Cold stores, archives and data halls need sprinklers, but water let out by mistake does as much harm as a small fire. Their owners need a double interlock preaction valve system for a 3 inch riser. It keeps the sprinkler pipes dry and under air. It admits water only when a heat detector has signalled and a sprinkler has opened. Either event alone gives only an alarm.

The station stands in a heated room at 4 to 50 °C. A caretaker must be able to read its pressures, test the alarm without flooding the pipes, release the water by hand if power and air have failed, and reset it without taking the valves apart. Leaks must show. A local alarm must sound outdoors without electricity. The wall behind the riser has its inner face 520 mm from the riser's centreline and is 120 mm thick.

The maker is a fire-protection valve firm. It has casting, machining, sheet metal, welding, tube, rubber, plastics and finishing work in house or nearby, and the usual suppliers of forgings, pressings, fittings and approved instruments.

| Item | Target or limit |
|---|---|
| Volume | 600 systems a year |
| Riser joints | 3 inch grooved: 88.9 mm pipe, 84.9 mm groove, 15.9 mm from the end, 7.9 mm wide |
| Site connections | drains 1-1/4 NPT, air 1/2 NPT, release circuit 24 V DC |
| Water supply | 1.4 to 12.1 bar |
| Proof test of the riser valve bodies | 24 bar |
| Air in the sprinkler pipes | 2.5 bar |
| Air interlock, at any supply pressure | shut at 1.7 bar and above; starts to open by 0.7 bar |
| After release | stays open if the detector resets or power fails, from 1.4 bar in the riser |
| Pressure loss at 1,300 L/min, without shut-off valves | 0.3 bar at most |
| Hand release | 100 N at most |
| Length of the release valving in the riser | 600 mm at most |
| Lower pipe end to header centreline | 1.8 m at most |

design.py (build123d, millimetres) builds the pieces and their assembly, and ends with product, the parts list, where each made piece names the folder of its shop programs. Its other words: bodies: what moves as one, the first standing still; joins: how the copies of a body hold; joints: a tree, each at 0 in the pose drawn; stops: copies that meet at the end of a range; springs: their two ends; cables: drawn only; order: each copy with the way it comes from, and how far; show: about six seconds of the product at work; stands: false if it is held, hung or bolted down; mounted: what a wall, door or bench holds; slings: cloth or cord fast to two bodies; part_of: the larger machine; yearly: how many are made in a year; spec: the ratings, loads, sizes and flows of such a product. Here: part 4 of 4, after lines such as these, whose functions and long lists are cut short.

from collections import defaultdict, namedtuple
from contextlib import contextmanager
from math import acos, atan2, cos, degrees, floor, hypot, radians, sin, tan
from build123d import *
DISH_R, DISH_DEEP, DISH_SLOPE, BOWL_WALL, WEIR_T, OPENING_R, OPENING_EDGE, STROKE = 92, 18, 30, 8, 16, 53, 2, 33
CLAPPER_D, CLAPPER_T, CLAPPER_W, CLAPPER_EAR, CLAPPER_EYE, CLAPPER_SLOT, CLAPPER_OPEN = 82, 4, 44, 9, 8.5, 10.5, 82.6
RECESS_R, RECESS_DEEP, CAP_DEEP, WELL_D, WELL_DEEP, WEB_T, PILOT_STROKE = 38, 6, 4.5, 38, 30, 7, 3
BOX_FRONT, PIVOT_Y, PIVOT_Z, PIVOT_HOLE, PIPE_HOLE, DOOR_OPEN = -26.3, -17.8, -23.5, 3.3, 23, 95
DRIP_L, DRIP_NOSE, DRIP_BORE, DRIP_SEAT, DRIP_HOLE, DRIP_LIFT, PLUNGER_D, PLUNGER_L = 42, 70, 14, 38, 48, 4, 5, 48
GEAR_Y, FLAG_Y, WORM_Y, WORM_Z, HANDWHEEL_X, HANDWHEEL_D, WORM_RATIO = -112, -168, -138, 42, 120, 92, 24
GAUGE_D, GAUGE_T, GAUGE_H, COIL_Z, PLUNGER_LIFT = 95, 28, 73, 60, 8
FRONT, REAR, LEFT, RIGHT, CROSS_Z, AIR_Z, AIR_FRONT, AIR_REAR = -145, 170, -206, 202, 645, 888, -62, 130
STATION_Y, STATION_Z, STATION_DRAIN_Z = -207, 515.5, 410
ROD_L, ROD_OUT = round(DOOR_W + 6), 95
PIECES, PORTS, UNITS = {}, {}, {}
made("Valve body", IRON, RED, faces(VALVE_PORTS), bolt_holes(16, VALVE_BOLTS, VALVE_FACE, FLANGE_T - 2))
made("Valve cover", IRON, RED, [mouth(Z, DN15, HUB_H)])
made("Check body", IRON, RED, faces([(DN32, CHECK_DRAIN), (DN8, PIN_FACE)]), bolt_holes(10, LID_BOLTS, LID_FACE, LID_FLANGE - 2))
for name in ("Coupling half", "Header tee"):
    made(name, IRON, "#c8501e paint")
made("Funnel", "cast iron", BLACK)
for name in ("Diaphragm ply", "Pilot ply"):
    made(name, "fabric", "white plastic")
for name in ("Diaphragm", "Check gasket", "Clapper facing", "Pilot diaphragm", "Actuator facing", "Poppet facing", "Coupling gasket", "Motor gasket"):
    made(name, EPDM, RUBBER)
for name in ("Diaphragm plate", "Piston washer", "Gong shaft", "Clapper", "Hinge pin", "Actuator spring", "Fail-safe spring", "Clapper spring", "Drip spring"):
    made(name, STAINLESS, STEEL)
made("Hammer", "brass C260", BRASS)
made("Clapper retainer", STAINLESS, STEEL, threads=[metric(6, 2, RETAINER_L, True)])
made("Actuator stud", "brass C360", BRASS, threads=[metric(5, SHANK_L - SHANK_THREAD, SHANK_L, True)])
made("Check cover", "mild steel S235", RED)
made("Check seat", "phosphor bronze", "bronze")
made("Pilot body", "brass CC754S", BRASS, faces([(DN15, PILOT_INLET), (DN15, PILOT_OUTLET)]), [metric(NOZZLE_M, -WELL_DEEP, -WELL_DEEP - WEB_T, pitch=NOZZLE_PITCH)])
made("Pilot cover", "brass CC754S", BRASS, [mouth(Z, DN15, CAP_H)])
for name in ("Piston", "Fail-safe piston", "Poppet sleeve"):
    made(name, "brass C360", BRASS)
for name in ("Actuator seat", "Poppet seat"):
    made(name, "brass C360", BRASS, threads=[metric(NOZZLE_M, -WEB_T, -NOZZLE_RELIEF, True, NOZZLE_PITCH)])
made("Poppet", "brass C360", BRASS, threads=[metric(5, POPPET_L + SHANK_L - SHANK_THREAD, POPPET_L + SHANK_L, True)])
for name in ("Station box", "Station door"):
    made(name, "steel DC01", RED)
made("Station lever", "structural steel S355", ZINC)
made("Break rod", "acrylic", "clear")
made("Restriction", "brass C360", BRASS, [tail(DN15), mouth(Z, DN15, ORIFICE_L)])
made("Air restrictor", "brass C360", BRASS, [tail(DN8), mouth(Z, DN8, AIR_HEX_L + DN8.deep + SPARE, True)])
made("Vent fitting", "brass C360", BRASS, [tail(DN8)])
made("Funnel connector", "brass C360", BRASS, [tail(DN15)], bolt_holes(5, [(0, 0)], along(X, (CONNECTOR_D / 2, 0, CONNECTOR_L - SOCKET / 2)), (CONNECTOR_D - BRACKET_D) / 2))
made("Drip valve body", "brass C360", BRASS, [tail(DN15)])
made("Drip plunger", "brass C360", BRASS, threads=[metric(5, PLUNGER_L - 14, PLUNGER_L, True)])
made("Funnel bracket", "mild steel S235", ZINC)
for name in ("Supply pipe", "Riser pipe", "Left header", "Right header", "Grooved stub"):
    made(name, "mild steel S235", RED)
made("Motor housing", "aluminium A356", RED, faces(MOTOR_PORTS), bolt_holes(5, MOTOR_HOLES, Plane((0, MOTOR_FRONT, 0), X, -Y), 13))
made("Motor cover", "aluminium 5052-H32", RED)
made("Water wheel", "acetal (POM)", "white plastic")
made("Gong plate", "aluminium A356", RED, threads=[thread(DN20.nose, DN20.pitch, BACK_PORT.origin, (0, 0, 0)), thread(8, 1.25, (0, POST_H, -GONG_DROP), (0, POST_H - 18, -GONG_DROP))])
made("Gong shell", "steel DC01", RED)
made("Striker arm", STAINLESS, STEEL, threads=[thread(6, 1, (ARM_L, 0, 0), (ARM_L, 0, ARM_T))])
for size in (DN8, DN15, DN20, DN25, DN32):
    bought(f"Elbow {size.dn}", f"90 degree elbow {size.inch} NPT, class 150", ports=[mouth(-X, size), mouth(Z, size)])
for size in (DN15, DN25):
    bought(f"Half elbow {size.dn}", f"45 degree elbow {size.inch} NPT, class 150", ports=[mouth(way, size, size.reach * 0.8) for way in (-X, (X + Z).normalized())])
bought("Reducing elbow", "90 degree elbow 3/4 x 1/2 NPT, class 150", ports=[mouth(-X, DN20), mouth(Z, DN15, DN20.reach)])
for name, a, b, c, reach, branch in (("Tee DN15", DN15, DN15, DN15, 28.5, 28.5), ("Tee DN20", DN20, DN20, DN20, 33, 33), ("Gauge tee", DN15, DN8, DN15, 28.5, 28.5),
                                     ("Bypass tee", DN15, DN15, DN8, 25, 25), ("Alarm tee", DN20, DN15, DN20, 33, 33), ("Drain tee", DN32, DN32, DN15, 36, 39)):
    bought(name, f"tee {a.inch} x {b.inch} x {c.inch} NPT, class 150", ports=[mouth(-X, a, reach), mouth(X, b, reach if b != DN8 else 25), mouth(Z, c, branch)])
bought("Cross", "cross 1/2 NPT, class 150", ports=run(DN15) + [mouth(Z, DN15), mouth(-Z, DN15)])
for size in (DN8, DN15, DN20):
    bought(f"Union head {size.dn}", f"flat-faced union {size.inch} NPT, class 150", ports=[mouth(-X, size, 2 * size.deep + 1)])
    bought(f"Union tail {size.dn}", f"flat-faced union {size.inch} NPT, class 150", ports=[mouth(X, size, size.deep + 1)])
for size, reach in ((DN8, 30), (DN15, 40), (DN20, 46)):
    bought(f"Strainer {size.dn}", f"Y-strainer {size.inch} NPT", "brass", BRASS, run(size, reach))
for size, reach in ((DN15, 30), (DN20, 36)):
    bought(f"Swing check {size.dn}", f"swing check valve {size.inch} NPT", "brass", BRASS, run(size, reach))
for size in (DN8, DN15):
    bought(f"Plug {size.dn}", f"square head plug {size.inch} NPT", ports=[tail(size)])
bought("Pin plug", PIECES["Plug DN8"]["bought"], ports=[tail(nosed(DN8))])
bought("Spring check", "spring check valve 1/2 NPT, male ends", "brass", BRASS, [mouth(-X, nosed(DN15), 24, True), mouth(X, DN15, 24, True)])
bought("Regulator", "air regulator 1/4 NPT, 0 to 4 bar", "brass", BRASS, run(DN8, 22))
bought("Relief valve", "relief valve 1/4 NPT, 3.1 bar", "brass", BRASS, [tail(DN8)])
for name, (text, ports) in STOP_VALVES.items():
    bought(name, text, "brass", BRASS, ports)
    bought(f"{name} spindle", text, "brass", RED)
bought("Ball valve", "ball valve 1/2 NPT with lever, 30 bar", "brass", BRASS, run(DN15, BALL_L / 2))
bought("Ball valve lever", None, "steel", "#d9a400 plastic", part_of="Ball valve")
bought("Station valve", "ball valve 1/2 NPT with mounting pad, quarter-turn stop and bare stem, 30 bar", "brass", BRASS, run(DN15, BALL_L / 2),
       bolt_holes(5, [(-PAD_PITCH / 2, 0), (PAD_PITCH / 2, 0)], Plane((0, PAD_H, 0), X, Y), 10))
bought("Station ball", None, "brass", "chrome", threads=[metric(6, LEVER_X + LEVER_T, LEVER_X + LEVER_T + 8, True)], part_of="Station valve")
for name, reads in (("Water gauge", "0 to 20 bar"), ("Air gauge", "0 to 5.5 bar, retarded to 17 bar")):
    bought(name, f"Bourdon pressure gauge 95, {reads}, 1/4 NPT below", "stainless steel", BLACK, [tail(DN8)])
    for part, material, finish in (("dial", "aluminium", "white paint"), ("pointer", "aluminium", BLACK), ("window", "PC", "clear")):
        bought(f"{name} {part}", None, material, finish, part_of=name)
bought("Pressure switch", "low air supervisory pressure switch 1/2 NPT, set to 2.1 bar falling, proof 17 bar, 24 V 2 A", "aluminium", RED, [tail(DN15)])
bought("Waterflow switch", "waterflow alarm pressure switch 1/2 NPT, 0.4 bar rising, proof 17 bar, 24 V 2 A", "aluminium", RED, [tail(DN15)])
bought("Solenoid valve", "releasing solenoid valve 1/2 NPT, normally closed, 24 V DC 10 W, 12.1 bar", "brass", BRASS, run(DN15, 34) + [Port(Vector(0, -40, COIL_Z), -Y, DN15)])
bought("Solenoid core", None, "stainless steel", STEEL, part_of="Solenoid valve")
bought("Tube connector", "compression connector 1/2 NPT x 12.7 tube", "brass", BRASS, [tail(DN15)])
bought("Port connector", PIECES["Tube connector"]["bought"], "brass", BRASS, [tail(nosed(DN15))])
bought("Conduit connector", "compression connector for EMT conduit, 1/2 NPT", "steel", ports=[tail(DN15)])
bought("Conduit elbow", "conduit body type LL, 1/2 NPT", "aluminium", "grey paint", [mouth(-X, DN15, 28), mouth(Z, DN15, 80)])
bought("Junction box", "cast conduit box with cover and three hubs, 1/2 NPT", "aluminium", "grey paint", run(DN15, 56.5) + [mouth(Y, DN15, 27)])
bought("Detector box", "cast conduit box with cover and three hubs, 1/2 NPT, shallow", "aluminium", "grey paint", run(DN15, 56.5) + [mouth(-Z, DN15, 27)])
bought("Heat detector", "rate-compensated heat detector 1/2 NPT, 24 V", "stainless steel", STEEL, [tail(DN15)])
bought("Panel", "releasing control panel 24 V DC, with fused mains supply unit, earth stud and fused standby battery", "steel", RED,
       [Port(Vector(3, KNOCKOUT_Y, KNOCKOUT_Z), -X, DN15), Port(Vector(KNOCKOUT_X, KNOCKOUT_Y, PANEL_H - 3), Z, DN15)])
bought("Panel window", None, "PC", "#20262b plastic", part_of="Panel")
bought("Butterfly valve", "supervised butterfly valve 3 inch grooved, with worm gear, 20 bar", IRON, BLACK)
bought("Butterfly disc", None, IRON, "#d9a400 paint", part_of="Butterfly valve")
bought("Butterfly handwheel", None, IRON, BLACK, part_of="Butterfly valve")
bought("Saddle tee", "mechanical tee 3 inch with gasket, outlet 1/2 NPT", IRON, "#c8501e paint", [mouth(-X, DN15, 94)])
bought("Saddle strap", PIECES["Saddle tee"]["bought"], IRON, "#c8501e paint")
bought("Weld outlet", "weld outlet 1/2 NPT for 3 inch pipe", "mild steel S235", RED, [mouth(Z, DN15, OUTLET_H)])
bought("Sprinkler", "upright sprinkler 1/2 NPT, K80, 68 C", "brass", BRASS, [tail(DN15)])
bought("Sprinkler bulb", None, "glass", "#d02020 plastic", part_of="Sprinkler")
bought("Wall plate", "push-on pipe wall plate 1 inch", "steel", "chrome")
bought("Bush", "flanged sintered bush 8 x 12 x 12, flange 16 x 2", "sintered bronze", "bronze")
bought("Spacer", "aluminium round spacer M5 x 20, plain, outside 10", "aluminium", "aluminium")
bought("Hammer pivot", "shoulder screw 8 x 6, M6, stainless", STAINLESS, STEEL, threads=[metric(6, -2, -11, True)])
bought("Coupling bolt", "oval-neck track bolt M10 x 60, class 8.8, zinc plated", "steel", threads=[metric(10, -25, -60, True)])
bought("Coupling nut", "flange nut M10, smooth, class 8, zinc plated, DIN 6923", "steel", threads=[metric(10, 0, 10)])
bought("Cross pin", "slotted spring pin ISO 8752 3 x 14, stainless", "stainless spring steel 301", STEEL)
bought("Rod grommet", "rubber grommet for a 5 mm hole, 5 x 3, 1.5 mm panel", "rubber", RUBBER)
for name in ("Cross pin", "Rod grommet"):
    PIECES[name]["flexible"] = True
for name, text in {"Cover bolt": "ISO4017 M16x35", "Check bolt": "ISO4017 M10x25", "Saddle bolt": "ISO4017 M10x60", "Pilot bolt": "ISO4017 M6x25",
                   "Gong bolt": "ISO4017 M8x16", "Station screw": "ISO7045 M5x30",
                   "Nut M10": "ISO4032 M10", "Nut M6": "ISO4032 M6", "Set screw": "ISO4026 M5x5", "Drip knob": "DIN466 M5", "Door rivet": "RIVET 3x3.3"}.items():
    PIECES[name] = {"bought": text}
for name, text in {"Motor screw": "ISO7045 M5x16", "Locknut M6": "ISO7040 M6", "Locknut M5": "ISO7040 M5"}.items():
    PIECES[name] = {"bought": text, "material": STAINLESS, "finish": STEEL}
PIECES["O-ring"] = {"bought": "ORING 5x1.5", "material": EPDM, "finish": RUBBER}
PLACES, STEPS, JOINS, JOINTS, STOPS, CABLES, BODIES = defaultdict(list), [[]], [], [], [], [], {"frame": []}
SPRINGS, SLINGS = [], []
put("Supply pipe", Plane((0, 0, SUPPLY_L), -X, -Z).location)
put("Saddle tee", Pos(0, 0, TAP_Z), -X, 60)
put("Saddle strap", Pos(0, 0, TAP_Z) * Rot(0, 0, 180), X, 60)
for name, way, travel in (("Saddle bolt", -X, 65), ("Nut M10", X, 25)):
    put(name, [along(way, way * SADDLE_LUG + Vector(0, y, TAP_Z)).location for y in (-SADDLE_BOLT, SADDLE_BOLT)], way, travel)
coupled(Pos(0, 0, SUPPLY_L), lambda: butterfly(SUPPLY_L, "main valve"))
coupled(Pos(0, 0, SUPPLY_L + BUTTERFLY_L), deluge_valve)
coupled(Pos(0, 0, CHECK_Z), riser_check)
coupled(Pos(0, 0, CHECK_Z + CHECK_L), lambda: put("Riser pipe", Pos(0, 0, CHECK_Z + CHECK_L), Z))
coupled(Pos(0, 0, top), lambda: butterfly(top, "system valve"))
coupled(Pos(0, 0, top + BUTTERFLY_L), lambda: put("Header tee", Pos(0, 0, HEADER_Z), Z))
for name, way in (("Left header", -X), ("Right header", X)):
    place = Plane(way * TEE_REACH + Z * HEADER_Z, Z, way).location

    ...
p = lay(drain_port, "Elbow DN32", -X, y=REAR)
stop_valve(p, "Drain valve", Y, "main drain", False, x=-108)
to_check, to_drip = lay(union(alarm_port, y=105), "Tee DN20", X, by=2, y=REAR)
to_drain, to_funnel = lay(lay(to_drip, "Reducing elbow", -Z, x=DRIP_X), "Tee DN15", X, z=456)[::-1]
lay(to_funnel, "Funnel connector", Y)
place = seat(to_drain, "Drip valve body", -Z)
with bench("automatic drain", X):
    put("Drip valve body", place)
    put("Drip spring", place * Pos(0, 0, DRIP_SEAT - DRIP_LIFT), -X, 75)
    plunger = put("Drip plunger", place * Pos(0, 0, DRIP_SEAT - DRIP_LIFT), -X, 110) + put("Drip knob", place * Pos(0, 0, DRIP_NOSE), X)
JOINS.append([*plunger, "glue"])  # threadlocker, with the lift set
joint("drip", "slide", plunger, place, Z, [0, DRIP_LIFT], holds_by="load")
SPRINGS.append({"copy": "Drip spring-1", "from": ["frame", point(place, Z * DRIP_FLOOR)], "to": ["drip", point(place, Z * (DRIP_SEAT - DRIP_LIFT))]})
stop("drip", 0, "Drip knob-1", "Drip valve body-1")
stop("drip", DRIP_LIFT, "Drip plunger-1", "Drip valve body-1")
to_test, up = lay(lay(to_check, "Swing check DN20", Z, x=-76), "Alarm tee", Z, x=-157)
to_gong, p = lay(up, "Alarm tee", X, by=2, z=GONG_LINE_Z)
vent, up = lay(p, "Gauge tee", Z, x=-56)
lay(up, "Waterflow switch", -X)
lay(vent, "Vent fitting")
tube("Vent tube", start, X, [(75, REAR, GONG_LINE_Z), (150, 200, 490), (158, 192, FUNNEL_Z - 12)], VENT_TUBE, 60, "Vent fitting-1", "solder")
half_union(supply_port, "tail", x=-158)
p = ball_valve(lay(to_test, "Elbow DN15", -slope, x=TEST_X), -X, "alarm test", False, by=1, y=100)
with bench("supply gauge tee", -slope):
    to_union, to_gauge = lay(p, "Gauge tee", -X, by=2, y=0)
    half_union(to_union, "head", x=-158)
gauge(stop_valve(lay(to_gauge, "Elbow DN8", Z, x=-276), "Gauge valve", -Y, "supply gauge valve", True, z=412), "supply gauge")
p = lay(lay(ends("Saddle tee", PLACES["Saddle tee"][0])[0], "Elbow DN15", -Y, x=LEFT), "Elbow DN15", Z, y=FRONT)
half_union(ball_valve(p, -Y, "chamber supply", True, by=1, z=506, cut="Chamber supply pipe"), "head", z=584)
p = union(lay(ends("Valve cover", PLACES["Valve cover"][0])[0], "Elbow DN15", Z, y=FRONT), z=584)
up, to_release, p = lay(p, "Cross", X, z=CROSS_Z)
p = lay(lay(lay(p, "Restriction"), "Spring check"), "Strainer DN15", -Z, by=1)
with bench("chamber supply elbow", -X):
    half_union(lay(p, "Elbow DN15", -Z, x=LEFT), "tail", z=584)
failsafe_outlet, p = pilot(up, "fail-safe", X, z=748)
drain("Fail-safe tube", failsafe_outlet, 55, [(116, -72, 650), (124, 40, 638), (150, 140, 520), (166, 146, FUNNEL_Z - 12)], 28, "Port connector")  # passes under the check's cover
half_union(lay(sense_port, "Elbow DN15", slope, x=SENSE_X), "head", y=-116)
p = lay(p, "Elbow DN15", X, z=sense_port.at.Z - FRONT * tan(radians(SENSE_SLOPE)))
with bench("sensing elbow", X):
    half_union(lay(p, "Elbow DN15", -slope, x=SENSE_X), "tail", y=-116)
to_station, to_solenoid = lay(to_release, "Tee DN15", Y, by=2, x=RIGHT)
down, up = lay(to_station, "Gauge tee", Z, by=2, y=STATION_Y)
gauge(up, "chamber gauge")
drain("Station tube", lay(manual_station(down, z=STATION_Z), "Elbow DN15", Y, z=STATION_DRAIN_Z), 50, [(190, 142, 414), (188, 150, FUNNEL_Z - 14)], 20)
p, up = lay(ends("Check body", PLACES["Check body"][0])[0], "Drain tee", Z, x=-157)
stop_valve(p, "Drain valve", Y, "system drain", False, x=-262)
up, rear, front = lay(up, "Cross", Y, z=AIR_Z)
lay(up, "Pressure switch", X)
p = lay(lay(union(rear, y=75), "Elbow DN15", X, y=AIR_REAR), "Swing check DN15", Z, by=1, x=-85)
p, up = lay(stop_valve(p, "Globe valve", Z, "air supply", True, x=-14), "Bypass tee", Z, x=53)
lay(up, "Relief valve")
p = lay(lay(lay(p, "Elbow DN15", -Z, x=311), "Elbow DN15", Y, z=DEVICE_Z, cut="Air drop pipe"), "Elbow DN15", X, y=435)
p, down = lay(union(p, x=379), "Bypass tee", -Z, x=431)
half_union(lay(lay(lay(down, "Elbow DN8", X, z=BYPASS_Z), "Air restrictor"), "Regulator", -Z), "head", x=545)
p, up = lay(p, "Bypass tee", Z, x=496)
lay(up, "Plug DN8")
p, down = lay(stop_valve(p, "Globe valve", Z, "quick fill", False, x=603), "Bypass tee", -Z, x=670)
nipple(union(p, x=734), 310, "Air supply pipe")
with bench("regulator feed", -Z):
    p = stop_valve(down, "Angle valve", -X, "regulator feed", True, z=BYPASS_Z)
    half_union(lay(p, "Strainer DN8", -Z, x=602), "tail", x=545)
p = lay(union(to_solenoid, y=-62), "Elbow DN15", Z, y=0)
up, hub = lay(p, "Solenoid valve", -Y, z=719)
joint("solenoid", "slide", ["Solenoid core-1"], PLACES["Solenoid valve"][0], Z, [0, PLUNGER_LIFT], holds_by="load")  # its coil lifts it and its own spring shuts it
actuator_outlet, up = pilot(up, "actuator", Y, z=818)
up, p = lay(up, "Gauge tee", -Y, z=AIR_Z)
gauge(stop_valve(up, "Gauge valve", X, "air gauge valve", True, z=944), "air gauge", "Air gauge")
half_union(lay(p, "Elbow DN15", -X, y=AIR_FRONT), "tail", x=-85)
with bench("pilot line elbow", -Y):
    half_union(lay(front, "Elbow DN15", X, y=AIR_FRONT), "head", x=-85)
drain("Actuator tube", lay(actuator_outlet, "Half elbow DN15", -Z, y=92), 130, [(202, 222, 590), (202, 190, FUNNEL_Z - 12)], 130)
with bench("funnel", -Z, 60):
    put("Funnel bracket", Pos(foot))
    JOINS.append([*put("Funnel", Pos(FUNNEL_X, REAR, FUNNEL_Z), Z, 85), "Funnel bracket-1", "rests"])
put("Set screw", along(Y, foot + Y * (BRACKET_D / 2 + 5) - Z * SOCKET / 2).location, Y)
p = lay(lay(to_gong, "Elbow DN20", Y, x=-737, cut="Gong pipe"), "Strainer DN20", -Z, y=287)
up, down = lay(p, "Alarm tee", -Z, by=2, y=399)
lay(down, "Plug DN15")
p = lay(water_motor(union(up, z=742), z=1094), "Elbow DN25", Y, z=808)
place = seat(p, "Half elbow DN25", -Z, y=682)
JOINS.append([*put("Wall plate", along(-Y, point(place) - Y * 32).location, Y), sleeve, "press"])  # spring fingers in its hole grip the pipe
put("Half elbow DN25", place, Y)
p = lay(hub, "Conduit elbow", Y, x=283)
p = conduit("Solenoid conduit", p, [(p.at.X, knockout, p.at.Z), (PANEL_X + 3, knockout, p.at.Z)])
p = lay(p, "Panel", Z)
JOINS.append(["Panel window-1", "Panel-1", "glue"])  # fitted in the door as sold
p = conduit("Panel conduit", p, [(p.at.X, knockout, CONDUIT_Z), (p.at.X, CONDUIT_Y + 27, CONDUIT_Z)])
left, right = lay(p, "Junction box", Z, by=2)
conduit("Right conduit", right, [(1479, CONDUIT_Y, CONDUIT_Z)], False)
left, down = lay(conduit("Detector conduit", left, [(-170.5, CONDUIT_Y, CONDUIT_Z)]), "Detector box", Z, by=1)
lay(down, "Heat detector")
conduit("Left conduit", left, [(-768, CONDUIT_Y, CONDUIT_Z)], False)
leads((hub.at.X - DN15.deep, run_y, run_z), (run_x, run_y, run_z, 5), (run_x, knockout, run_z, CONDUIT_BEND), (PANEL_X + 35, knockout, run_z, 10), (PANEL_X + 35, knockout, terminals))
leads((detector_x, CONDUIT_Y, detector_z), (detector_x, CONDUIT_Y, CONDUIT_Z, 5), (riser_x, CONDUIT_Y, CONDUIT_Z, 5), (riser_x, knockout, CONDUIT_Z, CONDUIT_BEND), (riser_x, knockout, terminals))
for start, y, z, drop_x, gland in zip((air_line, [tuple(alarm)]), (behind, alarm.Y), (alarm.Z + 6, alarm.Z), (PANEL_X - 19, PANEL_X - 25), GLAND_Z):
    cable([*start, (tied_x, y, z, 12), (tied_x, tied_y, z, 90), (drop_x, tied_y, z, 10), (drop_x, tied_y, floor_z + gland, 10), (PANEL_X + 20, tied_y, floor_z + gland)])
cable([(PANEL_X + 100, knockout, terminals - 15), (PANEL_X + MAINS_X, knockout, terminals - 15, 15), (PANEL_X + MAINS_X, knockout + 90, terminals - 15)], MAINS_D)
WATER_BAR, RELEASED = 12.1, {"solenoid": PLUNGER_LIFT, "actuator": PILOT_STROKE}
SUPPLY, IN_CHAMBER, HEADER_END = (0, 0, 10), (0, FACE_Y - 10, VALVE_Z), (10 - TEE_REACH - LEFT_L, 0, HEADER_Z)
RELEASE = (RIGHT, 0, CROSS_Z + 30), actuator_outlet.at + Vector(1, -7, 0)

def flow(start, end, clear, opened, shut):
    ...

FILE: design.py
product = {
    "name": "Double interlock preaction valve system, 3 inch, electric/pneumatic release",
    "yearly": 600,
    "pieces": PIECES, "bodies": BODIES, "joins": JOINS, "joints": JOINTS, "stops": STOPS, "springs": SPRINGS, "slings": SLINGS, "cables": CABLES, "order": STEPS[0],
    "show": [{"move": {"solenoid": PLUNGER_LIFT}, "seconds": 0.5},
             {"move": {"air gauge": 100, "actuator": PILOT_STROKE}, "seconds": 1},
             {"move": {"chamber gauge": 110, "deluge": STROKE, "clapper": CLAPPER_OPEN}, "seconds": 1},
             {"move": {"fail-safe": PILOT_STROKE, "drip": DRIP_LIFT, "gong": 720}, "seconds": 1, "steady": True},
             {"move": {"break rod": ROD_OUT}, "seconds": 0.4}, {"move": {"door": DOOR_OPEN}, "seconds": 0.6}, {"move": {"lever": 90}, "seconds": 0.6},
             {"move": {"main valve wheel": 90 * WORM_RATIO, "main valve": 90}, "seconds": 1.5}],
    "stands": False, "part_of": "sprinkler system",
    "mounted": ["Supply pipe-1", "Panel-1"],  # the building's hangers and wall also carry headers, conduits, air line and gong
    "spec": {"volts": 24,  # of the release and alarm circuits; the panel itself is fed from the mains
             "mates": [["Drain valve-1", "1-1/4 NPT"], ["Air supply pipe-1", "1/2 NPT"]],
             "loads": [{"in": copy, "bar": WATER_BAR} for copy in ("Valve body-1", "Valve cover-1", "Check body-1", "Pilot body-1", "Pilot body-2")],
             "flows": [flow(SUPPLY, HEADER_END, 25, {"deluge": STROKE, "clapper": CLAPPER_OPEN}, {"deluge": 0, "clapper": CLAPPER_OPEN}),
                       flow(SUPPLY, IN_CHAMBER, 3, {"chamber supply": 0}, {"chamber supply": 90}),
                       flow(*RELEASE, 2, RELEASED, RELEASED | {"solenoid": 0}),
                       flow(*RELEASE, 2, RELEASED, RELEASED | {"actuator": 0}),
                       flow((0, FRONT, CROSS_Z), (60, FRONT, failsafe_outlet.at.Z), 1.4, {"fail-safe": PILOT_STROKE}, {"fail-safe": 0}),
                       flow((RIGHT, FRONT, CROSS_Z), (RIGHT, STATION_Y + 40, STATION_DRAIN_Z), 8, {"break rod": ROD_OUT, "door": DOOR_OPEN, "lever": 90}, {"lever": 0})]},
}
